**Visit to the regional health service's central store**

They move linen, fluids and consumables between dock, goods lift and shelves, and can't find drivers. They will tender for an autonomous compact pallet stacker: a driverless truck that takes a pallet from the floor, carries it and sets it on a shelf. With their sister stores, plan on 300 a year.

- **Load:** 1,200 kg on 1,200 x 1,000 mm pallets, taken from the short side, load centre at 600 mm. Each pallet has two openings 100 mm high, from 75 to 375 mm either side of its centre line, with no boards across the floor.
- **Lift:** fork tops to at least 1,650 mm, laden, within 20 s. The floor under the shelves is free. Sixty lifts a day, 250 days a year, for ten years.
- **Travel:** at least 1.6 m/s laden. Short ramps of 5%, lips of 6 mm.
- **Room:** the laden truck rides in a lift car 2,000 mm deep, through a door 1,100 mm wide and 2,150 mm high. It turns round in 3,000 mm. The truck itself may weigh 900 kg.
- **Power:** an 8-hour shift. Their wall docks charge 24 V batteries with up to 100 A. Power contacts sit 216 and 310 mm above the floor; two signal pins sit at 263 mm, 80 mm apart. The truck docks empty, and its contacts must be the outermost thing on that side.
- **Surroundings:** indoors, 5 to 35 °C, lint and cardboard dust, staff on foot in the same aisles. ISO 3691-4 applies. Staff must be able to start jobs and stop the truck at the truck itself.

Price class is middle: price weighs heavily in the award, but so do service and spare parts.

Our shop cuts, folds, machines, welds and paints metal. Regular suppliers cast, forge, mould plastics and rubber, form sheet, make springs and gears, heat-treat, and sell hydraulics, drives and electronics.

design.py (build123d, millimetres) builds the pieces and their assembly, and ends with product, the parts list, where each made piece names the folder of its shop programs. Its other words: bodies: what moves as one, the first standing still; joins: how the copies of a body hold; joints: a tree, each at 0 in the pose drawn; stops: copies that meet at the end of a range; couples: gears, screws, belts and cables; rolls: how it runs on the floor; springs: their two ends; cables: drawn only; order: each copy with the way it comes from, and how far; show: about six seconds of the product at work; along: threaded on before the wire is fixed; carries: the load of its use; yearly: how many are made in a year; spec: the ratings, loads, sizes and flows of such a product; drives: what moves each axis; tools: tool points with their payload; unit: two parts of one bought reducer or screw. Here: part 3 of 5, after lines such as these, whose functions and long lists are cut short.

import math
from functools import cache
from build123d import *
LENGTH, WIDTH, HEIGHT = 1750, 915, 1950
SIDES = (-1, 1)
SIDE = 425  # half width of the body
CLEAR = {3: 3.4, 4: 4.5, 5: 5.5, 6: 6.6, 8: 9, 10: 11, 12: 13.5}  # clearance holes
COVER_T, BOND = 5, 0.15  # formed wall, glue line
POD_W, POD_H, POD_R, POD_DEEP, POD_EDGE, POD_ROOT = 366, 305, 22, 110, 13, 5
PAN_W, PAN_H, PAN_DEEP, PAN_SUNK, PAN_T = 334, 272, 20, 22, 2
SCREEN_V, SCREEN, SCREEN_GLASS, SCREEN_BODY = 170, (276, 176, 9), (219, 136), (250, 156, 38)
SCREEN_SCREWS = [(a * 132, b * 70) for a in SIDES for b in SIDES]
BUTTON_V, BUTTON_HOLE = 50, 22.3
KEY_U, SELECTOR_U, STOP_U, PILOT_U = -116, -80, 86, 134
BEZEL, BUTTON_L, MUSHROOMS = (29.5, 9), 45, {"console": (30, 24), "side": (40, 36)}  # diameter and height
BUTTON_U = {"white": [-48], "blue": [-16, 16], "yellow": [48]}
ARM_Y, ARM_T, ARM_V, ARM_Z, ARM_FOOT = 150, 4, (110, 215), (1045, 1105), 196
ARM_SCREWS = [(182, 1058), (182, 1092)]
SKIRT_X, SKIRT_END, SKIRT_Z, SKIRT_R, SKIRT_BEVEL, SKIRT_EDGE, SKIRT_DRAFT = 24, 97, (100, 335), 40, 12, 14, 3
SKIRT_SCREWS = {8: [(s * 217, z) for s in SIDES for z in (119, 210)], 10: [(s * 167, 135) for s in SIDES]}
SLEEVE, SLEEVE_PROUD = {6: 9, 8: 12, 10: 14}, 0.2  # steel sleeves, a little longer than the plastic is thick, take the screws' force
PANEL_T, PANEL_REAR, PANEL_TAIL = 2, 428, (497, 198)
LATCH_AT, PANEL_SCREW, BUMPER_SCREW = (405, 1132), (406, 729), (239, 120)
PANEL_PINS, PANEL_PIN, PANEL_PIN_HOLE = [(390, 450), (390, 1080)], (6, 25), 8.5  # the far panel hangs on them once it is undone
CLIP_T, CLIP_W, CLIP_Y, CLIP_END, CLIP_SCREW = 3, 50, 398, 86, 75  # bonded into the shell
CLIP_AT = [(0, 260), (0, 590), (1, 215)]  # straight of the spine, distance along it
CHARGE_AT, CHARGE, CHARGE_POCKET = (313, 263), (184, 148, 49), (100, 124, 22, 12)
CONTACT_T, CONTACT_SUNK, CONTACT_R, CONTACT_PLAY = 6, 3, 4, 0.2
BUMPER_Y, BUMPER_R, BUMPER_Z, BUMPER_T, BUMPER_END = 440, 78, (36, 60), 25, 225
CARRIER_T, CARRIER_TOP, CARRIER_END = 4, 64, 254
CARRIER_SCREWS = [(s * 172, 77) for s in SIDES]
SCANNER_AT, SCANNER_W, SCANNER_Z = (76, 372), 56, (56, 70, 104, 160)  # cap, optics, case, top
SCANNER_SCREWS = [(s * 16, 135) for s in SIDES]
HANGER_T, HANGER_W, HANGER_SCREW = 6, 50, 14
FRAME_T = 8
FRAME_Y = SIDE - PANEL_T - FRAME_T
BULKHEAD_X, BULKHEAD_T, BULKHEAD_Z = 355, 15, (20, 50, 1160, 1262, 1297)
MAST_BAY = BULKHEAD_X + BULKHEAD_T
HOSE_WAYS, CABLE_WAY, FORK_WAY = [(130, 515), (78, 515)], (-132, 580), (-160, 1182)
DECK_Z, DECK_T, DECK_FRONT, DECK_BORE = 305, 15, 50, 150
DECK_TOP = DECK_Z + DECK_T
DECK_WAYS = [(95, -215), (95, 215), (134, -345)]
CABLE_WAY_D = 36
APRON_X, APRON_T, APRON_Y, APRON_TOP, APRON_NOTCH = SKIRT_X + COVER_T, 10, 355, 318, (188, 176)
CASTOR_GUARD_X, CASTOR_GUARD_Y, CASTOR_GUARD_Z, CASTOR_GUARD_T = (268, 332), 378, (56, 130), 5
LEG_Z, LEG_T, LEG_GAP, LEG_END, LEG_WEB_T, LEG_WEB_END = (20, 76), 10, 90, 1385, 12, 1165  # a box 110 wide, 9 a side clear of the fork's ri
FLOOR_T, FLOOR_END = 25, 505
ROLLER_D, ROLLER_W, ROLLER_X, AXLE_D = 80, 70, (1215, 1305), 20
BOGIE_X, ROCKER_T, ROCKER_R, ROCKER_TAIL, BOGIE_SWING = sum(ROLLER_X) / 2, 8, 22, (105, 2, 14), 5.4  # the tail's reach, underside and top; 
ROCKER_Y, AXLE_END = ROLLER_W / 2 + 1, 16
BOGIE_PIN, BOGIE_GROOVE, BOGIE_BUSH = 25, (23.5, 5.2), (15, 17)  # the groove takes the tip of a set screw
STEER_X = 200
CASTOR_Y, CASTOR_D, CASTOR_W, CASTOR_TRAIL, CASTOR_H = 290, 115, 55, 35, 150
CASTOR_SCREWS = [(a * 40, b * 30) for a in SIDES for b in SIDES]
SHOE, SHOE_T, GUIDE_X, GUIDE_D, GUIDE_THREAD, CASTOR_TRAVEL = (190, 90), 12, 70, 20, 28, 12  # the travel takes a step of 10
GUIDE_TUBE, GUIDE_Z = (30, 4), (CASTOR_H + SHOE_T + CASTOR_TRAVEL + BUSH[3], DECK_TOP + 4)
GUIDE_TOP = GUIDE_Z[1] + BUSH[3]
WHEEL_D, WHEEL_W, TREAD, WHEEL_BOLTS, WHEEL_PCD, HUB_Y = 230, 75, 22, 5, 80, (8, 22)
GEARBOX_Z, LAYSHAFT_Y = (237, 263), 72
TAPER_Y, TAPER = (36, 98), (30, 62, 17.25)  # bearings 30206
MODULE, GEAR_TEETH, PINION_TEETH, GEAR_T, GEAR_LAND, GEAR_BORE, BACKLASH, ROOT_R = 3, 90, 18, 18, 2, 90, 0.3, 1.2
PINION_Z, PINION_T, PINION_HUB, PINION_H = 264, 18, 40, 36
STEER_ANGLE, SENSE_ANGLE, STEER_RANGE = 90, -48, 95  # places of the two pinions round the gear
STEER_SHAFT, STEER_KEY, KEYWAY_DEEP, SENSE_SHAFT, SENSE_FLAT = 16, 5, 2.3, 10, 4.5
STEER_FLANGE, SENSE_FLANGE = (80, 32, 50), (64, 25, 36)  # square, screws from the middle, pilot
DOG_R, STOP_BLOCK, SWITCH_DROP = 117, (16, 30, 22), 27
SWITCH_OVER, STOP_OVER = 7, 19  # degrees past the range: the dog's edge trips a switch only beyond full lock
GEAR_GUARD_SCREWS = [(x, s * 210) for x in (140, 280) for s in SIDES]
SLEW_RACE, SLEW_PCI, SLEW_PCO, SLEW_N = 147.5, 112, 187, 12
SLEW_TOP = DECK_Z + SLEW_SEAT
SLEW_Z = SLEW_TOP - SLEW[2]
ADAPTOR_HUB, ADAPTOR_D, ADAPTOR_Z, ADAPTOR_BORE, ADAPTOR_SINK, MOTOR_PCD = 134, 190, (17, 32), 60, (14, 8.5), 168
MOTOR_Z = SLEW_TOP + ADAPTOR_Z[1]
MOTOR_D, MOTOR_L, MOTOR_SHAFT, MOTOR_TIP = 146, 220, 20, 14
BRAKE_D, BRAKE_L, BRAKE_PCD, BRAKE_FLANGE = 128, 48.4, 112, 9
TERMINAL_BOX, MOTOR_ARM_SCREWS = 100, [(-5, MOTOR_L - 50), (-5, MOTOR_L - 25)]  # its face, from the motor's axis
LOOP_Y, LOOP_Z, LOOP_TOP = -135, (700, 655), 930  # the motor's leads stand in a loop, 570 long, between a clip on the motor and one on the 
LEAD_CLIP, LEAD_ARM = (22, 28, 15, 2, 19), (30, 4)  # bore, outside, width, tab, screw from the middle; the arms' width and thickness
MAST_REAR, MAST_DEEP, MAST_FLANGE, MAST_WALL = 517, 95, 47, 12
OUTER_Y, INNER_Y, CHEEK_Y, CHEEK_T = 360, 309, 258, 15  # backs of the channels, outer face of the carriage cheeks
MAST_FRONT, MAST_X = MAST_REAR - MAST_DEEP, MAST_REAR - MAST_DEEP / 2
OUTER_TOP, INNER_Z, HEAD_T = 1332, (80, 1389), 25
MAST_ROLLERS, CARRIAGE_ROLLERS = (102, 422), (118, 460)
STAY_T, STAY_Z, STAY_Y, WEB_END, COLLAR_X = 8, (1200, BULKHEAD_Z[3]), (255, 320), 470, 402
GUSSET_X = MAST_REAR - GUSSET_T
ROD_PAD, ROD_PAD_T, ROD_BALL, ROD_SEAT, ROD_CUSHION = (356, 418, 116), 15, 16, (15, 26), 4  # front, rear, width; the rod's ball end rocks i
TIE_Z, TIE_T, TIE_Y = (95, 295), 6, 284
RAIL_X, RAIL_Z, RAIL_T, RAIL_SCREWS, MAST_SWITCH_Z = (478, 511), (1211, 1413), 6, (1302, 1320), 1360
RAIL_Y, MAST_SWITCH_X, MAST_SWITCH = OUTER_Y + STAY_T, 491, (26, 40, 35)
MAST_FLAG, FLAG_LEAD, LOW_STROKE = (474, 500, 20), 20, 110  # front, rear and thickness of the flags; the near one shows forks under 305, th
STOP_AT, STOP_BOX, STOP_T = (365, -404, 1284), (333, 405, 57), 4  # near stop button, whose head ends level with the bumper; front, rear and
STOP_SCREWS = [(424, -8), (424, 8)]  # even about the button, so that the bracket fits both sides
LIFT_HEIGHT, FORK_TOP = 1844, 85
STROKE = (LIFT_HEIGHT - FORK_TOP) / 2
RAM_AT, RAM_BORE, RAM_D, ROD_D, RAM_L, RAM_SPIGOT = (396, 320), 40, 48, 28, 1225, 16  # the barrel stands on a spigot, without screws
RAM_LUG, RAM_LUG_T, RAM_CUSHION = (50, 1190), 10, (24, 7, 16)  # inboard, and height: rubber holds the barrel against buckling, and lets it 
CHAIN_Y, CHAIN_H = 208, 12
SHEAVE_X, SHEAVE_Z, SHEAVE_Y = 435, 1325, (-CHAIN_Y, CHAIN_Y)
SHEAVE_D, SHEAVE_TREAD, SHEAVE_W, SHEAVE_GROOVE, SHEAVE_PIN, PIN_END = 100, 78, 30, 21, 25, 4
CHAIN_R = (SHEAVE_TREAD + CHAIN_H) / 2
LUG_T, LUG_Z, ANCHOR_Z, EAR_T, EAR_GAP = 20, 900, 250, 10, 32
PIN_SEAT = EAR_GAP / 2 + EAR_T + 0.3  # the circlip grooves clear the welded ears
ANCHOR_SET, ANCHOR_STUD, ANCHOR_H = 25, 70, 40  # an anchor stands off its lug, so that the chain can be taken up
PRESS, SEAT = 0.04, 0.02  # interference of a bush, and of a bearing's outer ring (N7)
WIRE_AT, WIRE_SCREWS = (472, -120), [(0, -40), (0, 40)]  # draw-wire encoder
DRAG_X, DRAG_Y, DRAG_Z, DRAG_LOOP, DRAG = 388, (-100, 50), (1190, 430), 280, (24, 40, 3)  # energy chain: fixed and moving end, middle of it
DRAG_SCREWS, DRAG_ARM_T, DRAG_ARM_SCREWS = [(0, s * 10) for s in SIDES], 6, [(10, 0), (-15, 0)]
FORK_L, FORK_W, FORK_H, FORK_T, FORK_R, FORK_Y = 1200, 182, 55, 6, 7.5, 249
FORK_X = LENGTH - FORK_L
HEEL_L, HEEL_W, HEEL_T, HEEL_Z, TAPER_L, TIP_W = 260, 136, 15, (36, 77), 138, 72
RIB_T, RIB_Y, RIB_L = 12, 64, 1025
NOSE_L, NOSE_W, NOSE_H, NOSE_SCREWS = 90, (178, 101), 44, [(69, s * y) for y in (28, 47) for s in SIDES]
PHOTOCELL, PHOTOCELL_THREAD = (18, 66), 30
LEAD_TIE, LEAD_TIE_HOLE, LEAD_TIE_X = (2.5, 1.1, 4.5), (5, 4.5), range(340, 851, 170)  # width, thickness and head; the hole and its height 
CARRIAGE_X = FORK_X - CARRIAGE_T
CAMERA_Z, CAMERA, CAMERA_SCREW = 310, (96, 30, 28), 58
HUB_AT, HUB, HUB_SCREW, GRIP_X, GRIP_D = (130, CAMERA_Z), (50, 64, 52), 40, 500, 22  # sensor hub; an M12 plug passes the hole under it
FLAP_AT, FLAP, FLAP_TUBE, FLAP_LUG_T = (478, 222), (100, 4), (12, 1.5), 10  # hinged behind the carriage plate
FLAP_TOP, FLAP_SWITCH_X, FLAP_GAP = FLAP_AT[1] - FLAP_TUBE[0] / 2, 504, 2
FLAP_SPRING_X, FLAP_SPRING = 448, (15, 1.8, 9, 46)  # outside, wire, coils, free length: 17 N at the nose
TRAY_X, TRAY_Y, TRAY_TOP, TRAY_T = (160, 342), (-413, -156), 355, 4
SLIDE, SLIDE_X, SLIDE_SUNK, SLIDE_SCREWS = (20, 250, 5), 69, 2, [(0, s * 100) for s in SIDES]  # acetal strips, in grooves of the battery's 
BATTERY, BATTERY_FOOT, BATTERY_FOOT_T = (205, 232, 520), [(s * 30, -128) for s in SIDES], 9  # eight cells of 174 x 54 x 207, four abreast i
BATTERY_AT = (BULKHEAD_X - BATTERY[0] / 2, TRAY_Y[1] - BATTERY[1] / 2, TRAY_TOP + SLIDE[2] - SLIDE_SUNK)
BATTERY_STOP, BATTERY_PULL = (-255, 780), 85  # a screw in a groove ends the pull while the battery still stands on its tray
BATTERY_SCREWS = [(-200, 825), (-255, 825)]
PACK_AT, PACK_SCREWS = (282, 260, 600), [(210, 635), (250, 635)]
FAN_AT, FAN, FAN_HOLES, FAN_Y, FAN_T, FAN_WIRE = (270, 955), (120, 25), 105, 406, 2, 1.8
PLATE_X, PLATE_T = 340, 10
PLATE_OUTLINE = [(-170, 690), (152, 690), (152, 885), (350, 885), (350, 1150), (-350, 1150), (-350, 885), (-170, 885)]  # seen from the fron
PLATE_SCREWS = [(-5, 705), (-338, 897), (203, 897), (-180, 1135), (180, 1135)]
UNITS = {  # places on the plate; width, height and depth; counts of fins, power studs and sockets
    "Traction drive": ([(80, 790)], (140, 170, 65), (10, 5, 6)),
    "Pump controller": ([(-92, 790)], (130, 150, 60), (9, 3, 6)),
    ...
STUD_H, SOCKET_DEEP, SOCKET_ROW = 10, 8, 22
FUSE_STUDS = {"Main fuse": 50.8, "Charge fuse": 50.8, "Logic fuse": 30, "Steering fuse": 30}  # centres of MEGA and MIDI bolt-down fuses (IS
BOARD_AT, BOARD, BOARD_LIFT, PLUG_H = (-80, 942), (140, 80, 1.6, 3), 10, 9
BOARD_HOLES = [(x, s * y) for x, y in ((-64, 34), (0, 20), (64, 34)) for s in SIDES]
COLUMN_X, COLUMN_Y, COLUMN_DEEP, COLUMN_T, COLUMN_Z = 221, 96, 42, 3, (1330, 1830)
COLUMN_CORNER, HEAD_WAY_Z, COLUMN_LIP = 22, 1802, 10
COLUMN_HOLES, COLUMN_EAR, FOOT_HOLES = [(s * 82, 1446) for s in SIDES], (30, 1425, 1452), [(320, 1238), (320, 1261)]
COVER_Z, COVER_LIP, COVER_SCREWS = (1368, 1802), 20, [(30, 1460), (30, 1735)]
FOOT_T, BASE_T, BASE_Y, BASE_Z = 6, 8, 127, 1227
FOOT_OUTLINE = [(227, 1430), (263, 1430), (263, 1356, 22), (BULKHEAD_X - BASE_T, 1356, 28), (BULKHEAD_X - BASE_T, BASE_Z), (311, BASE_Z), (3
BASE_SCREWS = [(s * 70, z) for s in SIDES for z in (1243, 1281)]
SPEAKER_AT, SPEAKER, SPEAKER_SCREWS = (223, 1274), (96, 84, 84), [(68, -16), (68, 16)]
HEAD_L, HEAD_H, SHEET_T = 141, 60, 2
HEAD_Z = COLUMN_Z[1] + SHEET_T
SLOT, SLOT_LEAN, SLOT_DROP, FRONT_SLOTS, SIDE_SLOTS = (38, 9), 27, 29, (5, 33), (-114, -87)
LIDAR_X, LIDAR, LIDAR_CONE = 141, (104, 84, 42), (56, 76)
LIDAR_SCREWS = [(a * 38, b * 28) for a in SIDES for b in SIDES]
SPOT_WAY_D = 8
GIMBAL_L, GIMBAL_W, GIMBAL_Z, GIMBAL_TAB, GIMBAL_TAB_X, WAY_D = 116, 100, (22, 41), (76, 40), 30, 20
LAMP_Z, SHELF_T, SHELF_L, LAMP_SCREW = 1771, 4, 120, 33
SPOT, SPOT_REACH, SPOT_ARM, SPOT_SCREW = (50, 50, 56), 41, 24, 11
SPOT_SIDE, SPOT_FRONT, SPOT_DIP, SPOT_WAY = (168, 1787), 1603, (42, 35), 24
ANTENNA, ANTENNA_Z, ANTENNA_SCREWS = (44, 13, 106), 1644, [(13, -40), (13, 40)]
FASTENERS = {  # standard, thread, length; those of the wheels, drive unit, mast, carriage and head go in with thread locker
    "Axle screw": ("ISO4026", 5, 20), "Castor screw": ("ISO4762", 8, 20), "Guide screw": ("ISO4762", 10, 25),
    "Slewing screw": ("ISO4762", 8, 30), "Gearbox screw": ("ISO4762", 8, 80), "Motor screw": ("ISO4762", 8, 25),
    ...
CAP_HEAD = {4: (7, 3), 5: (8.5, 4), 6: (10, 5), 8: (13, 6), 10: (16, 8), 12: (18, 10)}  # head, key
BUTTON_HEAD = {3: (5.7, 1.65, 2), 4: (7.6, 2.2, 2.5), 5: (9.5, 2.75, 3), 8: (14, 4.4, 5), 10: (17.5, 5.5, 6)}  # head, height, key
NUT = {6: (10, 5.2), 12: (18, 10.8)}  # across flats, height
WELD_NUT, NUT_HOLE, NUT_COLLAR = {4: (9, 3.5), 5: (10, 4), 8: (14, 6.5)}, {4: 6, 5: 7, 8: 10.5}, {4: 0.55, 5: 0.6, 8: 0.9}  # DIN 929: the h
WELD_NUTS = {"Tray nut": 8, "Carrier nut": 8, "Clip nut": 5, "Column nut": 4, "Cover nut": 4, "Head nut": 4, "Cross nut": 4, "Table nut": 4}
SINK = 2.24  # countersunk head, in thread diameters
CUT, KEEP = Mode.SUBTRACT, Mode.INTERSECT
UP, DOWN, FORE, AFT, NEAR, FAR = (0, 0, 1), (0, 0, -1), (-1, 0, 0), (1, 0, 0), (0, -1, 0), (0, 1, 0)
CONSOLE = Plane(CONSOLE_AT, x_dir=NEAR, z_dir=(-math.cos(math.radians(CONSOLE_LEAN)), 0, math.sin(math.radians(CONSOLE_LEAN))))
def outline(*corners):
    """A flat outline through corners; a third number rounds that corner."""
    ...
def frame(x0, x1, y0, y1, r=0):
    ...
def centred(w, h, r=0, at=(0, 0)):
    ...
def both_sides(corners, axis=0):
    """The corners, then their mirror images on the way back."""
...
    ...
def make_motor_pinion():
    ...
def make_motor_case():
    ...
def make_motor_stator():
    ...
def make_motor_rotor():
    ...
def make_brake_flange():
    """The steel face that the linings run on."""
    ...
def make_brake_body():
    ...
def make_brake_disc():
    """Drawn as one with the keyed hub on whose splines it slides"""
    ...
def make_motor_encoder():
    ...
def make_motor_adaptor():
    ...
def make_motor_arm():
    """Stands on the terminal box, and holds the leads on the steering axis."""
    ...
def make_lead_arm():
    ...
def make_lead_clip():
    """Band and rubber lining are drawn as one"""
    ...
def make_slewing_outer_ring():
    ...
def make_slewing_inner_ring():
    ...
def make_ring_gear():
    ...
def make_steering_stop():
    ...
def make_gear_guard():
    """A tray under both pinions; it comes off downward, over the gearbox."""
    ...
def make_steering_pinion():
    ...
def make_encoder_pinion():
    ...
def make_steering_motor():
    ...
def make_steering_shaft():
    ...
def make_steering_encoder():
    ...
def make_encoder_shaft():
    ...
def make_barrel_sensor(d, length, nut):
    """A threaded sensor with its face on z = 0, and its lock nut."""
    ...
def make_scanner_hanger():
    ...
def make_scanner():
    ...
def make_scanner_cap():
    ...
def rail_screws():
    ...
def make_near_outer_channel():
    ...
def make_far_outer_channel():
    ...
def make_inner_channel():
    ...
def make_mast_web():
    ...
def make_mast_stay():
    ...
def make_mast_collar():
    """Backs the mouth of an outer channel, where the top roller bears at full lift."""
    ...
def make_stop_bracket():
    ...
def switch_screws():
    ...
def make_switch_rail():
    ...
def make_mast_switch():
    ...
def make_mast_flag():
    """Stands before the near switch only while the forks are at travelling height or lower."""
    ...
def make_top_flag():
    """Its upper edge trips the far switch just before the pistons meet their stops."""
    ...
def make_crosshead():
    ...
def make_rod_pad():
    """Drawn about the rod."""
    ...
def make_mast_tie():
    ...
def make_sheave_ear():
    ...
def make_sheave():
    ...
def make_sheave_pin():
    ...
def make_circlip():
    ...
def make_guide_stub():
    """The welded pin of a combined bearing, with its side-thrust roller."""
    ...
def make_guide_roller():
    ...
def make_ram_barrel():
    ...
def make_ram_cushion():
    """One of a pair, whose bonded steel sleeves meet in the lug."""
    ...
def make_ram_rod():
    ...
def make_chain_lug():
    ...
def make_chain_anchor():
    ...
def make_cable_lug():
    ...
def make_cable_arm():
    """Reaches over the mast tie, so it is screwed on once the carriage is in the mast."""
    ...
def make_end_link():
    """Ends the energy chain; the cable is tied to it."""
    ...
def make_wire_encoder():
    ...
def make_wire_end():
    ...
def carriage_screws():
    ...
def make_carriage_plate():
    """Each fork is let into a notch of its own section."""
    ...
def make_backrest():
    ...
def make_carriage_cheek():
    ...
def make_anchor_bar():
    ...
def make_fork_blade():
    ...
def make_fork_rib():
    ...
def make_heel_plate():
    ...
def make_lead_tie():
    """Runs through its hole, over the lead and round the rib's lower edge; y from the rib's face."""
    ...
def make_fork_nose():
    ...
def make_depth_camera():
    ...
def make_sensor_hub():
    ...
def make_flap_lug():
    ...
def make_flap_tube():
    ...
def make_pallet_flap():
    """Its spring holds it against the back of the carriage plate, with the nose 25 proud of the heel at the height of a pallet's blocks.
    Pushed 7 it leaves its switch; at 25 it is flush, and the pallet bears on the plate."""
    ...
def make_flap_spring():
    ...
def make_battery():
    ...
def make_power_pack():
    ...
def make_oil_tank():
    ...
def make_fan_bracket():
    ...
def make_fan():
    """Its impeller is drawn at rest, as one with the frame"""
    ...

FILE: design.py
def make_fan_guard():
    with BuildPart() as guard:
        for d in range(20, FAN[0], 16):
            spin([((d - FAN_WIRE) / 2, 0), ((d + FAN_WIRE) / 2, 0), ((d + FAN_WIRE) / 2, FAN_WIRE), ((d - FAN_WIRE) / 2, FAN_WIRE)])
        for angle in range(45, 360, 90):
            pad(Rot(0, 0, angle) * frame(10, FAN_HOLES / math.sqrt(2), -FAN_WIRE, FAN_WIRE), 0, FAN_WIRE)
        rounds(9, square_of(FAN_HOLES / 2), 0, FAN_WIRE)
        holes(CLEAR[4], square_of(FAN_HOLES / 2))
    return guard.part


def unit_ears(name):
    w, h, _ = UNITS[name][1]
    return [(s * (w / 2 - 8), s * (h / 2 - 7)) for s in SIDES]


def unit_screws():
    return [p for name, (places, *_) in UNITS.items() for at in places for p in moved(unit_ears(name), at)]


def make_electrical_plate():
    with BuildPart() as plate:
        pad(outline(*[(*c, 6) for c in PLATE_OUTLINE]), -PLATE_T, 0)
        holes(CLEAR[6], PLATE_SCREWS)
        holes(5, unit_screws())
        holes(6, [(s * y, z) for s in SIDES for y, z in ARM_SCREWS])
        holes(3, moved(BOARD_HOLES, BOARD_AT))
    return plate.part


def unit_terminals(name):
    """A unit's power studs and its sockets, from its middle."""
    _, (w, h, _), (_, studs, sockets) = UNITS[name]
    if name in FUSE_STUDS:
        return [(0, s * FUSE_STUDS[name] / 2) for s in SIDES], []
    rows = math.ceil(sockets / 12)
    return row_of(studs, w - 8, 26 - h / 2), [at for k in range(rows) for at in row_of(sockets // rows, w - 8, (h / 2 - 24 if studs else 24 - h / 2) + k * SOCKET_ROW)]


def make_unit(name):
    """A control unit on its base flange."""
    _, (w, h, deep), (fins, *_) = UNITS[name]
    studs, sockets = unit_terminals(name)
    with BuildPart() as unit:
        pad(centred(w, h, 3), 0, 5)
        pad(centred(w, h - 28, 3), 5, deep)
        for at in row_of(fins, w - 8, 8):
            pad(centred(4, h - 70, at=at), deep - 10, deep, CUT)
        if studs:
            rounds(13, studs, deep, deep + STUD_H)
        if name in FUSE_STUDS:
            pad(centred(20, FUSE_STUDS[name] / 2), deep, deep + STUD_H)
        for at in sockets:
            pad(centred(min(14, sockets[1][0] - sockets[0][0] - 2) if sockets[1:] else 14, 11, at=at), deep - SOCKET_DEEP, deep, CUT)
        holes(CLEAR[5], unit_ears(name))
    return unit.part


def make_output_board():
    with BuildPart() as board:
        pad(centred(*BOARD[:2], BOARD[3]), 0, BOARD[2])
        holes(3.2, BOARD_HOLES)
    return board.part


def make_standoff():
    with BuildPart() as standoff:
        pad(hexagon(5.5), 0, BOARD_LIFT)
        boss(3, -6, 0)
        holes(3, [(0, 0)], BOARD_LIFT - 6, BOARD_LIFT)
    return standoff.part


# Sensor column: x from its front face, heights from the floor

def antenna_screws():
    return moved(ANTENNA_SCREWS, (0, ANTENNA_Z))


def antenna_way():
    return ANTENNA_SCREWS[0][0] + 1, ANTENNA_Z - ANTENNA[2] / 2 - 10


def make_column():
    lip, (reach, low, top) = COLUMN_Z[0] - COLUMN_T, COLUMN_EAR
    with BuildPart() as column:
        pad(strip(COLUMN_T, COLUMN_T, (COLUMN_DEEP, -COLUMN_Y), (0, -COLUMN_Y), (0, COLUMN_Y), (COLUMN_DEEP, COLUMN_Y)), *COLUMN_Z)
        holes(CLEAR[4], COVER_SCREWS, plane=Plane.XZ)
        holes(NUT_HOLE[4], antenna_screws(), plane=Plane.XZ)
        holes(7, [antenna_way()], plane=Plane.XZ)
        holes(NUT_HOLE[4], [(s * SPOT_SCREW, SPOT_FRONT) for s in SIDES], plane=Plane.YZ)
        holes(5, COLUMN_HOLES, plane=Plane.YZ)
        holes(SPOT_WAY_D, [(0, SPOT_FRONT + SPOT_WAY)], plane=Plane.YZ)
        pad(centred(120, 34, 10, (0, HEAD_WAY_Z)), 0, COLUMN_T, CUT, Plane.YZ)  # cable way into the head
        pad(outline((0, 0), (COLUMN_DEEP, 0), (COLUMN_DEEP, COLUMN_Z[1], COLUMN_CORNER), (0, COLUMN_Z[1])), -COLUMN_Y, COLUMN_Y, KEEP, Plane.XZ)
        pad(strip(COLUMN_T, COLUMN_T, (COLUMN_LIP, lip - COLUMN_LIP), (0, lip), (0, COLUMN_Z[0])), 2.5 * COLUMN_T - COLUMN_Y, COLUMN_Y - 2.5 * COLUMN_T, plane=Plane.XZ)
        for y in (-COLUMN_Y, COLUMN_Y - COLUMN_T):
            pad(outline((COLUMN_DEEP, low), (COLUMN_DEEP + reach, low, 1), (COLUMN_DEEP, top)), y, y + COLUMN_T, plane=Plane.XZ)
    return column.part

def make_column_cover():
    y = COLUMN_Y - COLUMN_T
    with BuildPart() as cover:
        pad(strip(SHEET_T, SHEET_T, (COVER_LIP, y), (COLUMN_DEEP, y), (COLUMN_DEEP, -y), (COVER_LIP, -y)), *COVER_Z)
        holes(NUT_HOLE[4], COVER_SCREWS, plane=Plane.XZ)
    return cover.part


def make_column_foot():
    with BuildPart() as foot:
        pad(outline(*FOOT_OUTLINE), 0, FOOT_T)
        holes(6, FOOT_HOLES)
    return foot.part


def make_column_base():
    with BuildPart() as base:
        pad(frame(-BASE_Y, BASE_Y, BASE_Z, BULKHEAD_Z[4], 3), 0, BASE_T)
        holes(8, BASE_SCREWS)
    return base.part


def make_speaker_bracket():
    back, y, front = BULKHEAD_X - BASE_T - SPEAKER_AT[0], SPEAKER[0] / 2 + 1, SPEAKER_SCREWS[0][0] - 14
    with BuildPart() as bracket:
        pad(strip(COLUMN_T, COLUMN_T, (front, y), (back, y), (back, -y), (front, -y)), -24, 30)
        holes(CLEAR[5], SPEAKER_SCREWS, plane=Plane.XZ)
    return bracket.part


def make_speaker():
    w, h, deep = SPEAKER
    with BuildPart() as case:
        pad(centred(w - 4, h - 4, 4), 12, deep, plane=Plane.YZ)
        pad(centred(w, h, 4), 20, 28, plane=Plane.YZ)
        for s in SIDES:
            holes(5, SPEAKER_SCREWS, s * (w / 2 - 7) - 5, s * (w / 2 - 7) + 5, Plane.XZ)
    return case.part


def make_speaker_grille():
    w, h, _ = SPEAKER
    with BuildPart() as grille:
        pad(centred(w, h, 4), 0, 12, plane=Plane.YZ)
        chamfer(grille.edges().group_by(Axis.X)[0], 2)
        for k in range(-5, 6):
            pad(slot(68 - k * k, 3, (0, 6.5 * k)), 0, 3, CUT, Plane.YZ)
    return grille.part


def head_screws():
    return moved(LIDAR_SCREWS, (LIDAR_X - COLUMN_X, 0))


def make_head():
    """Heights from its top face."""
    t, y, spot = SHEET_T, COLUMN_Y, (SPOT_SIDE[0] - COLUMN_X, SPOT_SIDE[1] - HEAD_Z)
    with BuildPart() as head:
        pad(strip(t, t, (-y, -HEAD_H), (-y, 0), (y, 0), (y, -HEAD_H)), 2.5 * t - HEAD_L, 0, plane=Plane.YZ)
        pad(strip(t, t, (-HEAD_L, -HEAD_H), (-HEAD_L, 0), (COLUMN_DEEP, 0, COLUMN_CORNER), (COLUMN_DEEP, COVER_Z[1] + 1 - HEAD_Z)), 2.5 * t - y, y - 2.5 * t, plane=Plane.XZ)
        count, pitch = FRONT_SLOTS
        for k in range(count):
            pad(slot(*SLOT, ((k - (count - 1) / 2) * pitch, -SLOT_DROP), 90 + SLOT_LEAN), -HEAD_L, t - HEAD_L, CUT, Plane.YZ)
        for x in SIDE_SLOTS:
            pad(slot(*SLOT, (x, -SLOT_DROP), 90 + SLOT_LEAN), -y, y, CUT, Plane.XZ)
        holes(NUT_HOLE[4], [(spot[0] + s * SPOT_SCREW, spot[1]) for s in SIDES], plane=Plane.XZ)
        holes(SPOT_WAY_D, [(spot[0], spot[1] + SPOT_WAY)], plane=Plane.XZ)
        holes(NUT_HOLE[4], head_screws())
        holes(WAY_D, [(LIDAR_X - COLUMN_X, 0)])
    return head.part


def make_lamp_shelf():
    at = LIDAR_X - COLUMN_X
    with BuildPart() as shelf:
        pad(outline(*both_sides([(0, 42), (-SHELF_L, 42, 15)], axis=1)), 0, SHELF_T)
        holes(4, [(at, s * LAMP_SCREW) for s in SIDES])
        holes(WAY_D, [(at, 0)])
    return shelf.part


def make_signal_lamp():
    with BuildPart() as lamp:
        spin([(0, 0), (39, 0), (39, -5), (27, -5), (26, -45), (0, -45)])
        holes(CLEAR[4], [(0, s * LAMP_SCREW) for s in SIDES])
    return lamp.part


def make_signal_lens():
    with BuildPart() as lens:
        spin([(22, -45), (24, -45), (24, -78, 4), (0, -78), (0, -76), (22, -76, 2)])
    return lens.part


def gimbal_pivots():
    """Heights above the head of the roll screws and the pitch screws."""
    return GIMBAL_Z[0] / 2 + 1, sum(GIMBAL_Z) / 2 + 1


def make_gimbal_foot():
    x, t, top = GIMBAL_L / 2, SHEET_T, GIMBAL_Z[0] - 2
    with BuildPart() as foot:
        pad(strip(t, t, (x, top), (x, 0), (-x, 0), (-x, top)), -GIMBAL_TAB[0] / 2, GIMBAL_TAB[0] / 2, plane=Plane.XZ)
        pad(centred(GIMBAL_L - 5 * t, GIMBAL_W, 5), 0, t)
        holes(CLEAR[4], LIDAR_SCREWS)
        holes(CLEAR[4], [(0, gimbal_pivots()[0])], plane=Plane.YZ)
        holes(WAY_D, [(0, 0)])
    return foot.part


def make_gimbal_cross():
    t, x, y, (z, top) = SHEET_T, GIMBAL_L / 2 - SHEET_T, GIMBAL_W / 2, GIMBAL_Z
    with BuildPart() as cross:
        pad(strip(t, t, (-x, 5), (-x, z + t), (x, z + t), (x, 5)), -GIMBAL_TAB[0] / 2, GIMBAL_TAB[0] / 2, plane=Plane.XZ)
        for s in SIDES:
            pad(strip(t, t, (y, top - 1), (y, z), (-y, z), (-y, top - 1)), s * GIMBAL_TAB_X - GIMBAL_TAB[1] / 2, s * GIMBAL_TAB_X + GIMBAL_TAB[1] / 2, plane=Plane.YZ)
        pad(centred(2 * x - 5 * t, 2 * y - 5 * t), z, z + t)
        holes(NUT_HOLE[4], [(0, gimbal_pivots()[0])], plane=Plane.YZ)
        holes(CLEAR[5], [(s * GIMBAL_TAB_X, gimbal_pivots()[1]) for s in SIDES], plane=Plane.XZ)  # wide, for levelling
        holes(3 * WAY_D, [(0, 0)])
    return cross.part


def make_gimbal_table():
    t, y, (low, z) = SHEET_T, GIMBAL_W / 2 - SHEET_T, GIMBAL_Z
    with BuildPart() as table:
        for s in SIDES:
            pad(strip(t, t, (-y, low + 4.5), (-y, z + t), (y, z + t), (y, low + 4.5)), s * GIMBAL_TAB_X - GIMBAL_TAB[1] / 2, s * GIMBAL_TAB_X + GIMBAL_TAB[1] / 2, plane=Plane.YZ)
        pad(centred(GIMBAL_L, 2 * y - 5 * t, 4), z, z + t)
        holes(NUT_HOLE[4], [(s * GIMBAL_TAB_X, gimbal_pivots()[1]) for s in SIDES], plane=Plane.XZ)
        holes(CLEAR[4], LIDAR_SCREWS)
        holes(WAY_D, [(0, 0)])
    return table.part


def make_lidar():
    deep, wide, high = LIDAR
    with BuildPart() as lidar:
        pad(centred(deep, wide, 5), 0, high)
        pad(centred(wide - 14, high - 10, 4, (0, high / 2)), -deep / 2, 1 - deep / 2, CUT, Plane.YZ)
        holes(4, LIDAR_SCREWS, 0, 9)
    return lidar.part


def make_lidar_display():
    deep, wide, high = LIDAR
    with BuildPart() as display:
        pad(centred(wide - 14, high - 10, 4, (0, high / 2)), -deep / 2, 1 - deep / 2, plane=Plane.YZ)
    return display.part


def make_lidar_hood():
    deep, wide, high = LIDAR
    top = HEIGHT - HEAD_Z - GIMBAL_Z[1] - SHEET_T
    with BuildPart() as hood:
        pad(centred(deep, wide, 5), high, high + 5)
        spin([(0, high + 5), (LIDAR_CONE[0] / 2, high + 5), (LIDAR_CONE[1] / 2, top - 3), (LIDAR_CONE[1] / 2, top), (0, top)])
    return hood.part


def make_spot_bracket():
    x, t, end = SPOT[0] / 2 + SHEET_T, SHEET_T, SPOT_REACH + 8
    with BuildPart() as bracket:
        pad(strip(t, t, (x, end), (x, 0), (-x, 0), (-x, end)), -SPOT_ARM / 2, SPOT_ARM / 2, plane=Plane.XZ)
        holes(CLEAR[4], [(s * SPOT_SCREW, 0) for s in SIDES])
        holes(CLEAR[4], [(0, SPOT_REACH)], plane=Plane.YZ)
    return bracket.part


def make_spot_lamp():
    """Throws a red warning line on the floor; it shines along z and tilts about x."""
    w, h, deep = (v / 2 for v in SPOT)
    with BuildPart() as lamp:
        pad(outline(*both_sides([(h - 8, -deep), (h, 10 - deep), (h, deep)])), -w, w, plane=Plane.YZ)
        pad(centred(2 * w, 2 * h, 5), -deep, deep, KEEP)
        pad(centred(2 * w - 4, 2 * h - 4, 4), deep - 2, deep, CUT)
        for s in SIDES:
            holes(4, [(0, 0)], s * (w - 4) - 4, s * (w - 4) + 4, Plane.YZ)
    return lamp.part


def make_spot_lens():
    with BuildPart() as lens:
        pad(centred(SPOT[0] - 4, SPOT[1] - 4, 4), SPOT[2] / 2 - 2, SPOT[2] / 2 + 0.5)
    return lens.part


def make_antenna():
    w, t, h = ANTENNA
    with BuildPart() as antenna:
        pad(frame(1, 1 + w, -h / 2, h / 2, 3), -t / 2, t / 2)
        pad(frame(1, w - 2, -h / 2 - 20, -h / 2 - 3, 2), -t / 2, t / 2)  # plug
        pad(frame(8, w - 8, -h / 2 - 3, -h / 2), -4, 4)
        holes(CLEAR[4], ANTENNA_SCREWS)
    return antenna.part


# Standard parts

@cache
def make_screw(name):
    standard, d, length = FASTENERS[name]
    with BuildPart() as screw:
        spin([(0, -length), (d / 2 - 0.5, -length), (d / 2, 0.5 - length), (d / 2, 0), (0, 0)])
        if standard == "ISO4762":
            (head, key), top = CAP_HEAD[d], d
            spin([(0, 0), (head / 2, 0), (head / 2, 0.9 * d), (head / 2 - 0.1 * d, d), (0, d)])
        elif standard == "ISO7380":
            head, top, key = BUTTON_HEAD[d]
            spin([(0, 0), (head / 2, 0), (head / 2, 0.2 * top), (0.38 * head, 0.7 * top), (0.22 * head, top), (0, top)])
        elif standard == "ISO10642":
            key, top = 0.6 * d, 0
            spin([(0, 0), (SINK * d / 2, 0), (0, -SINK * d / 2)])
        else:
            key, top = d / 2, 0
        pad(hexagon(key), top - 0.4 * d, top, CUT)
    return screw.part


def make_nut(d):
    with BuildPart() as nut:
        pad(hexagon(NUT[d][0]), 0, NUT[d][1])
        holes(d, [(0, 0)])
    return nut.part


def make_weld_nut(d):
    with BuildPart() as nut:
        pad(hexagon(WELD_NUT[d][0]), 0, WELD_NUT[d][1])
        boss(NUT_HOLE[d] - 0.1, -NUT_COLLAR[d], 0)
        holes(d, [(0, 0)])
    return nut.part


def make_sleeve(d, length):
    return make_ring(d + 0.4, SLEEVE[d] - 0.1, length)


def make_grommet(hole, wall, lining=1.5):
    r = hole / 2
    with BuildPart() as grommet:
        spin([(r - lining, -1.5), (r + 2, -1.5), (r + 2, 0), (r, 0), (r, wall), (r + 2, wall), (r + 2, wall + 1.5), (r - lining, wall + 1.5)])
    return grommet.part


def make_weld_stud(d=6, length=20):
    with BuildPart() as stud:
        boss(d + 1.5, 0, 0.8)
        boss(d, 0.8, length)
    return stud.part


if __name__ == "__main__":
    def screws(name, places):
        return [place * make_screw(name) for place in places]

    def many(piece, places):
        return [place * piece for place in places]

    def weld_nuts(name, screw_places, grip):
        return many(make_weld_nut(WELD_NUTS[name]), on(screw_places, [(0, 0)], -grip, True))

    forks = [s * FORK_Y for s in SIDES]
    flipped = Rot(180, 0, 0)
    steer, deck = Pos(STEER_X, 0), level(DECK_TOP)
    wheel = steer * WHEEL_PLANE.location
    motor = steer * level(MOTOR_Z)
    brake = motor * level(MOTOR_L + BRAKE_FLANGE)
    lead_clips = [facing((STEER_X, LEAD_CLIP[1] / 2, LOOP_Z[0]), NEAR, FORE), facing((STEER_X, LOOP_Y - LEAD_CLIP[1] / 2, LOOP_Z[1]), FAR)]
    steering, sensing = (Pos(*pinion_at(angle)) for angle in (STEER_ANGLE, SENSE_ANGLE))
    pinions = [steering * Rot(0, 0, STEER_ANGLE + 180), sensing * Rot(0, 0, SENSE_ANGLE + 150)]
    rollers = [facing((x, y, ROLLER_D / 2), FAR) for y in forks for x in ROLLER_X]
    roller_ends = [place * turn * level(ROLLER_W / 2) for place in rollers for turn in (flipped, Pos())]
    rockers = [Pos(BOGIE_X, y, ROLLER_D / 2) * place for y in forks for place in pair(ROCKER_Y, ROCKER_T)]
    bogie_pins = [facing((BOGIE_X, y + s * LEG_GAP / 2, ROLLER_D / 2), (0, s, 0)) for y in forks for s in SIDES]
    castors = [Pos(STEER_X, s * CASTOR_Y) for s in SIDES]
    stubs = [facing((MAST_X, s * y, z), (0, s, 0)) for y, heights in ((INNER_Y, MAST_ROLLERS), (CHEEK_Y, CARRIAGE_ROLLERS)) for s in SIDES for z in heights]
    rams = [Pos(RAM_AT[0], s * RAM_AT[1], LEG_Z[1]) * Rot(0, 0, 90 - 90 * s) for s in SIDES]
    ram_lugs, cushion = on(across(RAM_AT[0]), ram_lug_screws()), RAM_LUG_T / 2 + RAM_CUSHION[1]
    mast_switches = [facing((MAST_SWITCH_X, s * RAIL_Y, MAST_SWITCH_Z), (0, -s, 0)) for s in SIDES]
    drag_faces = [y - s * DRAG[0] / 2 for y, s in zip(DRAG_Y, SIDES)]
    end_links = [facing((DRAG_X, y, z), (0, s, 0)) for y, z, s in zip(drag_faces, DRAG_Z, SIDES)]
    sheaves = [facing((SHEAVE_X, y, SHEAVE_Z), FAR) for y in SHEAVE_Y]
    sheave_sides = [place * turn for place in sheaves for turn in (flipped, Pos())]
    chain_ends = [Pos(SHEAVE_X - CHAIN_R, 0, LUG_Z), Pos(SHEAVE_X + CHAIN_R, 0, ANCHOR_Z)]
    anchors = on(chain_ends, [(0, s * CHAIN_Y) for s in SIDES], LUG_T)
    noses = [Pos(LENGTH - TAPER_L, y, FORK_TOP - FORK_T) for y in forks]
    flap = facing((FLAP_AT[0], 0, FLAP_AT[1]), FAR)
    battery, slides = Pos(*BATTERY_AT), on(level(TRAY_TOP), slide_places())
    plate = facing((PLATE_X, 0, 0), FORE)
    board = plate * Pos(*BOARD_AT)
    fan_brackets = [level(FAN_AT[1]) * turn for turn in (flipped, Pos())]
    fans = [place * facing((FAN_AT[0], FAN_Y - FAN_T, 0), FAR) for place in fan_brackets]
    console = CONSOLE.location * level(PAN_T - PAN_SUNK)
    screen = console * Pos(0, SCREEN_V)
    control = lambda u: console * Pos(u, BUTTON_V)
    stop_brackets = [level(STOP_AT[2]) * turn for turn in (Pos(), flipped)]
    side_stops = [place * facing((*STOP_AT[:2], 0), NEAR) for place in stop_brackets]
    controls = [control(u) for u in control_places()]
    clips = [spine_plane(*at).location * Rot(0, 90 + 90 * s, 0) for s in SIDES for at in CLIP_AT]
    skirt_screws = {d: on(across(SKIRT_X), points, 0, True) + [skirt_side(s).location for s in SIDES if d == 8] for d, points in SKIRT_SCREWS.items()}
    outsides = lambda y: [(along(-y), False), (along(y), True)]
    charger = along(PANEL_T - SIDE) * Pos(*CHARGE_AT)
    contact_z = CHARGE[2] - CONTACT_SUNK
    column, speaker, gimbal = Pos(COLUMN_X, 0), Pos(SPEAKER_AT[0], 0, SPEAKER_AT[1]), Pos(LIDAR_X, 0, HEAD_Z)
    lidar, lamp = gimbal * level(GIMBAL_Z[1] + SHEET_T), Pos(LIDAR_X, 0, LAMP_Z)
    spots = [*[facing((SPOT_SIDE[0], s * COLUMN_Y, SPOT_SIDE[1]), (0, s, 0), (-s, 0, 0)) for s in SIDES], facing((COLUMN_X, 0, SPOT_FRONT), FORE)]
    spot_lamps = [place * level(SPOT_REACH) * Rot(dip, 0, 0) for place, dip in zip(spots, (SPOT_DIP[0], *SPOT_DIP))]
    from_sides = lambda y, points, origin=Pos(): [p for place, flip in outsides(y) for p in on(origin * place, points, 0, flip)]
    battery_feet, bumper_screws, shell_screws = on(Pos(*BATTERY_AT[:2], TRAY_TOP), BATTERY_FOOT, BATTERY_FOOT_T), from_sides(SIDE, [BUMPER_SCREW]), from_sides(SIDE - PANEL_T, clip_screws())
    foot_screws, spot_screws = on(gimbal, LIDAR_SCREWS, SHEET_T), on(spots, [(s * SPOT_SCREW, 0) for s in SIDES], SHEET_T)
    roll_screws = [gimbal * facing((s * GIMBAL_L / 2, 0, gimbal_pivots()[0]), (s, 0, 0)) for s in SIDES]
    pitch_screws = from_sides(GIMBAL_W / 2, [(s * GIMBAL_TAB_X, gimbal_pivots()[1]) for s in SIDES], gimbal)
    cover_screws, antenna_places = from_sides(COLUMN_Y, COVER_SCREWS, column), from_sides(COLUMN_Y + ANTENNA[1], antenna_screws(), column)
    unit = lambda name: many(make_unit(name), on(plate, UNITS[name][0]))

    assembly = Compound(children=[
        across(BULKHEAD_X) * make_bulkhead(),  # Bulkhead-1
        level(DECK_Z) * make_deck(),  # Deck-1
        across(APRON_X) * make_apron(),  # Apron-1
        pair(FRAME_Y, FRAME_T)[0] * make_near_side_frame(),  # Near side frame-1
        pair(FRAME_Y, FRAME_T)[1] * make_far_side_frame(),  # Far side frame-1
        *many(make_skirt_lug(), [skirt_side(s).location * level(-COVER_T - FRAME_T) for s in SIDES]),  # Skirt lug
        *many(make_castor_guard(), [level(sum(CASTOR_GUARD_Z) / 2) * turn for turn in (flipped, Pos())]),  # Castor guard
        *many(make_leg_bar(), [Pos(0, y) * place for y in forks for place in pair(LEG_GAP / 2, LEG_T)]),  # Leg bar
        *many(make_leg_web(), [Pos(0, y, z) for z in (LEG_Z[1] - LEG_WEB_T, LEG_Z[0]) for y in forks]),  # Leg web
        *many(make_leg_toe(), [Pos(0, y) * across(LEG_END - 2 * LEG_WEB_T) for y in forks]),  # Leg toe
        level(LEG_Z[1] - FLOOR_T) * make_floor_plate(),  # Floor plate-1
        *many(make_mast_foot(), [level(LEG_Z[1]) * flipped, level(LEG_Z[1] - FLOOR_T)]),  # Mast foot
        *many(make_mast_gusset(), [across(MAST_REAR) * Rot(0, 180, 0), across(GUSSET_X)]),  # Mast gusset
        make_battery_tray(),  # Battery tray-1
        *weld_nuts("Tray nut", battery_feet, BATTERY_FOOT_T + TRAY_T),  # Tray nut
        *many(make_guide_tube(), on(Pos(), guide_places(), GUIDE_Z[0])),  # Guide tube
        *many(make_steering_stop(), [steer * Rot(0, 0, STEER_ANGLE + s * (STEER_RANGE + STOP_OVER)) * Pos(DOG_R, 0, DECK_Z) for s in SIDES]),  # Steering stop
        Pos(MAST_X, -OUTER_Y) * make_near_outer_channel(),  # Near outer channel-1
        Pos(MAST_X, OUTER_Y) * Rot(0, 0, 180) * make_far_outer_channel(),  # Far outer channel-1
        *many(make_mast_web(), pair(OUTER_Y, STAY_T)),  # Mast web
        *many(make_mast_stay(), [level(sum(STAY_Z) / 2) * turn for turn in (flipped, Pos())]),  # Mast stay
        *many(make_mast_collar(), pair(OUTER_Y, STAY_T)),  # Mast collar
        *many(make_chain_lug(), [Pos(0, y, LUG_Z) for y in SHEAVE_Y]),  # Chain lug
        level(DRAG_Z[0]) * along(drag_faces[0] + DRAG_ARM_T) * make_cable_lug(),  # Cable lug-1
        level(LOOP_Z[1]) * along(LOOP_Y - LEAD_CLIP[1] / 2) * make_lead_arm(),  # Lead arm-1
        *many(make_grommet(CABLE_WAY_D, DECK_T), on(level(DECK_Z), DECK_WAYS) + on(across(BULKHEAD_X), [CABLE_WAY, FORK_WAY, *HOSE_WAYS])),  # Cable grommet

        *many(make_load_roller(), rollers),  # Load roller
        *many(make_bearing_ring("6204", True), [place * flipped for place in roller_ends]),  # Roller bearing outer ring
        *many(make_bearing_ring("6204", False), [place * flipped for place in roller_ends]),  # Roller bearing inner ring
        *many(make_ring(AXLE_D, 28, ROCKER_Y - ROLLER_W / 2), roller_ends),  # Roller shim
        *many(make_load_axle(), rollers),  # Load axle
        *many(make_rocker(), rockers),  # Rocker
        *many(make_ring(BOGIE_BUSH[0], BOGIE_BUSH[1] + PRESS, ROCKER_T), rockers),  # Bogie bush
        *many(make_bogie_pin(), bogie_pins),  # Bogie pin
        *screws("Axle screw", [Pos(BOGIE_X, y + s * (LEG_GAP + LEG_T) / 2, (ROLLER_D + BOGIE_GROOVE[0]) / 2 + FASTENERS["Axle screw"][2]) for y in forks for s in SIDES]),  # Axle screw

        *many(make_castor_plate(), castors),  # Castor plate
        *many(make_castor_fork(), castors),  # Castor fork
        *many(make_castor_wheel(), [place * facing((-CASTOR_TRAIL, 0, CASTOR_D / 2), FAR) for place in castors]),  # Castor wheel
        *many(make_castor_shoe(), [place * level(CASTOR_H) for place in castors]),  # Castor shoe
        *screws("Castor screw", on(castors, CASTOR_SCREWS, CASTOR_H + SHOE_T)),  # Castor screw
        *many(make_castor_guide(), on(Pos(), guide_places(), CASTOR_H + SHOE_T)),  # Castor guide
        *many(make_castor_spring(), on(Pos(), guide_places(), CASTOR_H + SHOE_T)),  # Castor spring
        *many(make_guide_bush(), on(Pos(), guide_places(), GUIDE_Z[0]) + on(Pos(), guide_places(), GUIDE_Z[1], True)),  # Guide bush
        *many(make_ring(10.5, 30, 2.5), on(level(GUIDE_TOP), guide_places())),  # Guide washer
        *screws("Guide screw", on(Pos(), guide_places(), CASTOR_H, True) + on(level(GUIDE_TOP), guide_places(), 2.5)),  # Guide screw

        steer * level(SLEW_Z) * make_slewing_outer_ring(),  # Slewing outer ring-1
        steer * level(SLEW_Z) * make_slewing_inner_ring(),  # Slewing inner ring-1
        *screws("Slewing screw", on(steer, circle_of(SLEW_PCO, SLEW_N, 15), SLEW_Z + 8.6, True)),  # Slewing screw
        steer * level(GEARBOX_Z[1]) * make_ring_gear(),  # Ring gear-1
        *screws("Steering dog", on(steer, [polar(DOG_R, STEER_ANGLE)], GEARBOX_Z[1] + GEAR_T)),  # Steering dog
        *many(make_barrel_sensor(12, 55, SWITCH_DROP), on(deck, steering_switches(), -SWITCH_DROP)),  # Steering switch
        make_gear_guard(),  # Gear guard-1
        *screws("Gear guard screw", on(level(DECK_Z), GEAR_GUARD_SCREWS, -SHEET_T, True)),  # Gear guard screw
        steering * deck * make_steering_motor(),  # Steering motor-1
        pinions[0] * deck * make_steering_shaft(),  # Steering shaft-1
        pinions[0] * level(PINION_Z) * make_steering_pinion(),  # Steering pinion-1
        sensing * deck * make_steering_encoder(),  # Steering encoder-1
        pinions[1] * deck * make_encoder_shaft(),  # Encoder shaft-1
        pinions[1] * level(PINION_Z) * make_encoder_pinion(),  # Encoder pinion-1
        *screws("Pinion screw", [place * facing((-r - FASTENERS["Pinion screw"][2], 0, PINION_Z + (PINION_T + PINION_H) / 2), FORE) for place, r in zip(pinions, (STEER_SHAFT / 2, SENSE_FLAT))]),  # Pinion screw
        *screws("Steering screw", on(steering * deck, square_of(STEER_FLANGE[1]), 10) + on(sensing * deck, square_of(SENSE_FLANGE[1]), 6)),  # Steering screw
        steer * make_gearbox_case(),  # Gearbox case-1
        wheel * make_wheel_shaft(),  # Wheel shaft-1
        *many(make_taper_cup(), [wheel * level(TAPER_Y[0]), wheel * level(TAPER_Y[1] + TAPER[2]) * flipped]),  # Taper cup
        *many(make_taper_cone(), [wheel * level(TAPER_Y[0]), wheel * level(TAPER_Y[1] + TAPER[2]) * flipped]),  # Taper cone
        wheel * level(HUB_Y[1] + 3) * make_shaft_seal(),  # Shaft seal-1
        Pos(STEER_X, LAYSHAFT_Y) * make_layshaft(),  # Layshaft-1
        steer * make_motor_pinion(),  # Motor pinion-1
        wheel * make_drive_rim(),  # Drive rim-1
        wheel * make_drive_tyre(),  # Drive tyre-1
        *screws("Wheel bolt", on(wheel, circle_of(WHEEL_PCD, WHEEL_BOLTS), HUB_Y[0] - 12, True)),  # Wheel bolt
        steer * level(SLEW_TOP) * make_motor_adaptor(),  # Motor adaptor-1
        *screws("Gearbox screw", on(motor, circle_of(SLEW_PCI, SLEW_N), -ADAPTOR_SINK[1])),  # Gearbox screw
        motor * make_motor_case(),  # Motor case-1
        motor * make_motor_stator(),  # Motor stator-1
        motor * make_motor_rotor(),  # Motor rotor-1
        *screws("Motor screw", on(motor, circle_of(MOTOR_PCD, 4, 45), 12)),  # Motor screw
        brake * make_brake_flange(),  # Brake flange-1
        brake * make_brake_body(),  # Brake body-1
        brake * make_brake_disc(),  # Brake disc-1
        *screws("Brake screw", on(brake, circle_of(BRAKE_PCD, 3, 90), BRAKE_L)),  # Brake screw
        brake * level(BRAKE_L) * make_motor_encoder(),  # Motor encoder-1
        *screws("Encoder screw", on(brake, circle_of(68, 2), BRAKE_L + 4)),  # Encoder screw
        motor * make_motor_arm(),  # Motor arm-1
        *screws("Motor arm screw", on(motor * across(-TERMINAL_BOX), MOTOR_ARM_SCREWS, -LEAD_ARM[1], True)),  # Motor arm screw
        *many(make_lead_clip(), lead_clips),  # Lead clip
        *screws("Lead clip screw", on(lead_clips, [(LEAD_CLIP[4], 0)], LEAD_CLIP[3])),  # Lead clip screw

        *many(make_ram_barrel(), rams),  # Ram barrel
        *many(make_ram_rod(), rams),  # Ram rod
        *many(make_ram_cushion(), [place * turn for place in ram_lugs for turn in (flipped, Pos())]),  # Ram cushion
        *many(make_ring(8.4, RAM_CUSHION[0], RAM_AT[0] - cushion - MAST_BAY), on(across(MAST_BAY), ram_lug_screws())),  # Ram spacer
        *many(make_ring(8.4, 24, 2), on(ram_lugs, [(0, 0)], cushion)),  # Ram washer
        *screws("Ram lug screw", on(ram_lugs, [(0, 0)], cushion + 2)),  # Ram lug screw
        *many(make_ring(12.5, 24, ROD_CUSHION), on(rams, [(0, 0)], INNER_Z[1] - LEG_Z[1])),  # Rod cushion
        *many(make_ring(13, 24, 2.5), on(rams, [(0, 0)], INNER_Z[1] - LEG_Z[1] + ROD_CUSHION)),  # Rod washer
        *screws("Rod screw", on(rams, [(0, 0)], INNER_Z[1] - LEG_Z[1] + ROD_CUSHION + 2.5)),  # Rod screw
        *many(make_inner_channel(), [Pos(MAST_X, s * INNER_Y) * Rot(0, 0, 90 + 90 * s) for s in SIDES]),  # Inner channel
        level(INNER_Z[1]) * make_crosshead(),  # Crosshead-1
        *many(make_rod_pad(), [Pos(RAM_AT[0], s * RAM_AT[1], INNER_Z[1] - ROD_PAD_T) for s in SIDES]),  # Rod pad

        across(MAST_FRONT - TIE_T) * make_mast_tie(),  # Mast tie-1
        level(MAST_SWITCH_Z) * pair(INNER_Y, MAST_FLAG[2])[0] * make_mast_flag(),  # Mast flag-1
        level(MAST_SWITCH_Z - STROKE) * pair(INNER_Y, MAST_FLAG[2])[1] * make_top_flag(),  # Top flag-1
        *many(make_sheave_ear(), [Pos(SHEAVE_X, y, SHEAVE_Z) * place for y in SHEAVE_Y for place in pair(EAR_GAP / 2, EAR_T)]),  # Sheave ear
        *many(make_sheave(), sheaves),  # Sheave
        *many(make_bearing_ring("6205", True), sheave_sides),  # Sheave bearing outer ring
        *many(make_bearing_ring("6205", False), sheave_sides),  # Sheave bearing inner ring
        *many(make_ring(SHEAVE_PIN, 35, 1), on(sheave_sides, [(0, 0)], SHEAVE_W / 2)),  # Sheave shim
        *many(make_sheave_pin(), sheaves),  # Sheave pin
        *many(make_circlip(), on(sheave_sides, [(0, 0)], PIN_SEAT + 0.05)),  # Circlip
        *many(make_guide_stub(), stubs),  # Guide stub
        *many(make_guide_roller(), stubs),  # Guide roller
        *many(make_chain_anchor(), on(anchors, [(0, 0)], ANCHOR_SET)),  # Chain anchor
        *many(make_nut(12), [place * level(-LUG_T - k * NUT[12][1]) for k in (1, 2) for place in anchors] + anchors),  # Anchor nut
        Pos(GRIP_X, HUB_AT[0], ANCHOR_Z) * make_grommet(GRIP_D, LUG_T, 6.5),  # Cable grip-1
        *many(make_end_link(), end_links),  # End link
        *screws("End link screw", on(end_links, DRAG_SCREWS, DRAG[2])),  # End link screw
        Pos(*WIRE_AT, LEG_Z[1]) * make_wire_encoder(),  # Height encoder-1
        *screws("Wire screw", on(Pos(*WIRE_AT), WIRE_SCREWS, LEG_Z[1] + 4)),  # Wire screw
        Pos(*WIRE_AT, ANCHOR_Z) * make_wire_end(),  # Wire end-1
        *many(make_switch_rail(), pair(RAIL_Y, RAIL_T)),  # Switch rail
        *many(make_mast_switch(), mast_switches),  # Mast switch
        *screws("Switch screw", on(mast_switches, switch_screws(), 20)),  # Switch screw
        *screws("Rail screw", from_sides(RAIL_Y + RAIL_T, rail_screws())),  # Rail screw

        across(CARRIAGE_X) * make_carriage_plate(),  # Carriage plate-1
        across(CARRIAGE_X) * make_backrest(),  # Backrest-1
        *many(make_carriage_cheek(), pair(CHEEK_Y - CHEEK_T, CHEEK_T)),  # Carriage cheek
        level(ANCHOR_Z) * make_anchor_bar(),  # Anchor bar-1
        level(DRAG_Z[1]) * make_cable_arm(),  # Cable arm-1
        *screws("Cable arm screw", on(level(DRAG_Z[1]) * across(CARRIAGE_X), DRAG_ARM_SCREWS, -DRAG_ARM_T, True)),  # Cable arm screw
        *many(make_fork_blade(), [Pos(FORK_X, y, FORK_TOP) for y in forks]),  # Fork blade
        *many(make_fork_rib(), [Pos(FORK_X, y) * place for y in forks for place in pair(RIB_Y, RIB_T)]),  # Fork rib
        *many(make_heel_plate(), [Pos(FORK_X, y) * place for y in forks for place in pair(RIB_Y + RIB_T, HEEL_T)]),  # Heel plate
        *many(make_fork_nose(), noses),  # Fork nose
        *screws("Nose screw", on(noses, NOSE_SCREWS, FORK_T)),  # Nose screw
        *many(make_barrel_sensor(*PHOTOCELL, 2), [place * facing((NOSE_L + 6, 0, -NOSE_H / 2), FORE) for place in noses]),  # Fork photocell
        *many(make_lead_tie(), [Pos(FORK_X + x, s * (FORK_Y - RIB_Y - RIB_T)) * Rot(0, 0, 90 + 90 * s) for s in SIDES for x in LEAD_TIE_X]),  # Lead tie
        facing((CARRIAGE_X, 0, CAMERA_Z), FORE) * make_depth_camera(),  # Depth camera-1
        facing((CARRIAGE_X, *HUB_AT), FORE) * make_sensor_hub(),  # Sensor hub-1
        *screws("Carriage screw", on(across(CARRIAGE_X), carriage_screws(), -3, True)),  # Carriage screw
        *many(make_flap_lug(), [Pos(FLAP_AT[0], 0, FLAP_AT[1]) * place for place in pair(FLAP[0] / 2 + 0.5, FLAP_LUG_T)]),  # Flap lug
        flap * make_flap_tube(),  # Flap tube-1
        make_pallet_flap(),  # Pallet flap-1
        Pos(FLAP_SPRING_X, 0, FLAP_TOP) * make_flap_spring(),  # Flap spring-1
        *screws("Flap peg", [Pos(FLAP_SPRING_X, 0, FLAP_TOP)]),  # Flap peg
        *screws("Spring peg", [Pos(FLAP_SPRING_X, 0, ANCHOR_Z + LUG_T)]),  # Spring peg
        *screws("Flap pivot", from_sides(FLAP[0] / 2 + 0.5 + FLAP_LUG_T, [FLAP_AT])),  # Flap pivot
        Pos(FLAP_SWITCH_X, 0, FLAP_TOP + FLAP_GAP) * make_barrel_sensor(12, 55, ANCHOR_Z - FLAP_TOP - FLAP_GAP - 4),  # Flap switch-1

        *many(make_slide_strip(), slides),  # Slide strip
        *screws("Strip screw", on(slides, SLIDE_SCREWS, SLIDE[2])),  # Strip screw
        battery * make_battery(),  # Battery-1
        *screws("Battery stop screw", on(across(MAST_BAY), [BATTERY_STOP])),  # Battery stop screw
        *screws("Battery screw", on(across(MAST_BAY), BATTERY_SCREWS)),  # Battery screw
        *screws("Battery foot screw", battery_feet),  # Battery foot screw
        Pos(*PACK_AT) * make_power_pack(),  # Power pack-1
        Pos(*PACK_AT) * make_oil_tank(),  # Oil tank-1
        *screws("Pack screw", on(across(MAST_BAY), PACK_SCREWS)),  # Pack screw
        plate * make_electrical_plate(),  # Electrical plate-1
        *many(make_ring(6.4, 12, BULKHEAD_X - PLATE_X - PLATE_T), on(plate, PLATE_SCREWS, -PLATE_T, True)),  # Plate spacer
        *screws("Plate screw", on(plate, PLATE_SCREWS)),  # Plate screw
        *unit("Traction drive"),  # Traction drive
        *unit("Pump controller"),  # Pump controller
        *unit("Steering drive"),  # Steering drive
        *unit("Contactor"),  # Contactor
        *unit("Main fuse"),  # Main fuse
        *unit("Charge fuse"),  # Charge fuse
        *unit("Precharge unit"),  # Precharge unit
        *unit("Logic fuse"),  # Logic fuse
        *unit("Steering fuse"),  # Steering fuse
        *unit("Converter"),  # Converter
        *unit("Computer"),  # Computer
        *unit("Safety controller"),  # Safety controller
        *unit("Ethernet switch"),  # Ethernet switch
        *screws("Unit screw", on(plate, unit_screws(), 5)),  # Unit screw
        *many(make_standoff(), on(board, BOARD_HOLES)),  # Standoff
        board * level(BOARD_LIFT) * make_output_board(),  # Output board-1
        *screws("Board screw", on(board, BOARD_HOLES, BOARD_LIFT + BOARD[2])),  # Board screw
        *many(make_fan_bracket(), fan_brackets),  # Fan bracket
        *many(make_fan(), fans),  # Fan
        *screws("Fan screw", on(fans, square_of(FAN_HOLES / 2), FAN_T)),  # Fan screw
        *many(make_fan_guard(), on(fans, [(0, 0)], -FAN[1], True)),  # Fan guard
        *screws("Fan guard screw", on(fans, square_of(FAN_HOLES / 2), -FAN[1] - FAN_WIRE, True)),  # Fan guard screw
        *screws("Bracket screw", on(across(BULKHEAD_X - FAN_T), fan_screws(-1) + fan_screws(1), 0, True) + from_sides(OUTER_Y + STAY_T + STOP_T, moved(STOP_SCREWS, (0, STOP_AT[2])))),  # Bracket screw

        CONSOLE.location * Pos(0, POD_H / 2, -PAN_SUNK) * make_console_pan(),  # Console pan-1
        make_near_console_arm(),  # Near console arm-1
        make_far_console_arm(),  # Far console arm-1
        *screws("Arm screw", on(plate, [(s * y, z) for s in SIDES for y, z in ARM_SCREWS], ARM_T)),  # Arm screw
        screen * make_screen(),  # Screen-1
        screen * make_screen_glass(),  # Screen glass-1
        *screws("Screen screw", on(screen, SCREEN_SCREWS, -PAN_T, True)),  # Screen screw
        *many(make_ring(22.1, *BEZEL), controls),  # Bezel
        *many(make_ring_nut(), controls + on(side_stops, [(0, 0)], PAN_T - STOP_T)),  # Ring nut
        control(KEY_U) * make_key_switch(),  # Key switch-1
        control(SELECTOR_U) * make_selector(),  # Selector-1
        *many(make_push_button(), map(control, BUTTON_U["white"])),  # White button
        *many(make_push_button(), map(control, BUTTON_U["blue"])),  # Blue button
        *many(make_push_button(), map(control, BUTTON_U["yellow"])),  # Yellow button
        control(PILOT_U) * make_pilot_lamp(),  # Pilot lamp-1
        control(STOP_U) * make_stop_button("console"),  # Console stop button-1
        *many(make_stop_button("side"), side_stops),  # Side stop button
        *many(make_stop_collar(), side_stops),  # Stop collar
        *many(make_stop_bracket(), stop_brackets),  # Stop bracket

        *many(make_scanner_hanger(), map(scanner_place, SIDES)),  # Scanner hanger
        *many(make_scanner(), map(scanner_place, SIDES)),  # Scanner
        *many(make_scanner_cap(), map(scanner_place, SIDES)),  # Scanner cap
        *screws("Scanner screw", on([scanner_place(s) * across(-SCANNER_W / 2 - HANGER_T) for s in SIDES], SCANNER_SCREWS, 0, True)),  # Scanner screw
        *screws("Hanger screw", on(deck, hanger_screws())),  # Hanger screw
        make_bumper_carrier(),  # Bumper carrier-1
        *weld_nuts("Carrier nut", bumper_screws, PANEL_T + FRAME_T + CARRIER_T),  # Carrier nut
        make_touch_edge(),  # Touch edge-1
        *screws("Carrier screw", on(across(BUMPER_T), CARRIER_SCREWS, 0, True)),  # Carrier screw
        *many(make_corner_guard(), guard_places()),  # Corner guard
        *many(make_weld_stud(), stud_places()),  # Weld stud
        *many(make_nut(6), on(stud_places(), [(0, 0)], APRON_T)),  # Guard nut
        make_skirt(),  # Skirt-1
        *many(make_sleeve(8, COVER_T + SLEEVE_PROUD), on(skirt_screws[8], [(0, 0)], -COVER_T)),  # Skirt sleeve
        *many(make_sleeve(10, COVER_T + SLEEVE_PROUD), on(skirt_screws[10], [(0, 0)], -COVER_T)),  # Large skirt sleeve
        *screws("Skirt screw", on(skirt_screws[8], [(0, 0)], SLEEVE_PROUD)),  # Skirt screw
        *screws("Large skirt screw", on(skirt_screws[10], [(0, 0)], SLEEVE_PROUD)),  # Large skirt screw
        make_shell(),  # Shell-1
        CONSOLE.location * make_fascia(),  # Fascia-1
        *many(make_shell_clip(), clips),  # Shell clip
        *weld_nuts("Clip nut", shell_screws, FRAME_T + CLIP_T),  # Clip nut
        *screws("Shell screw", shell_screws),  # Shell screw
        pair(SIDE - PANEL_T, PANEL_T)[0] * make_near_panel(),  # Near panel-1
        pair(SIDE - PANEL_T, PANEL_T)[1] * make_far_panel(),  # Far panel-1
        *many(make_weld_stud(*PANEL_PIN), on(along(SIDE - PANEL_T), PANEL_PINS)),  # Panel pin
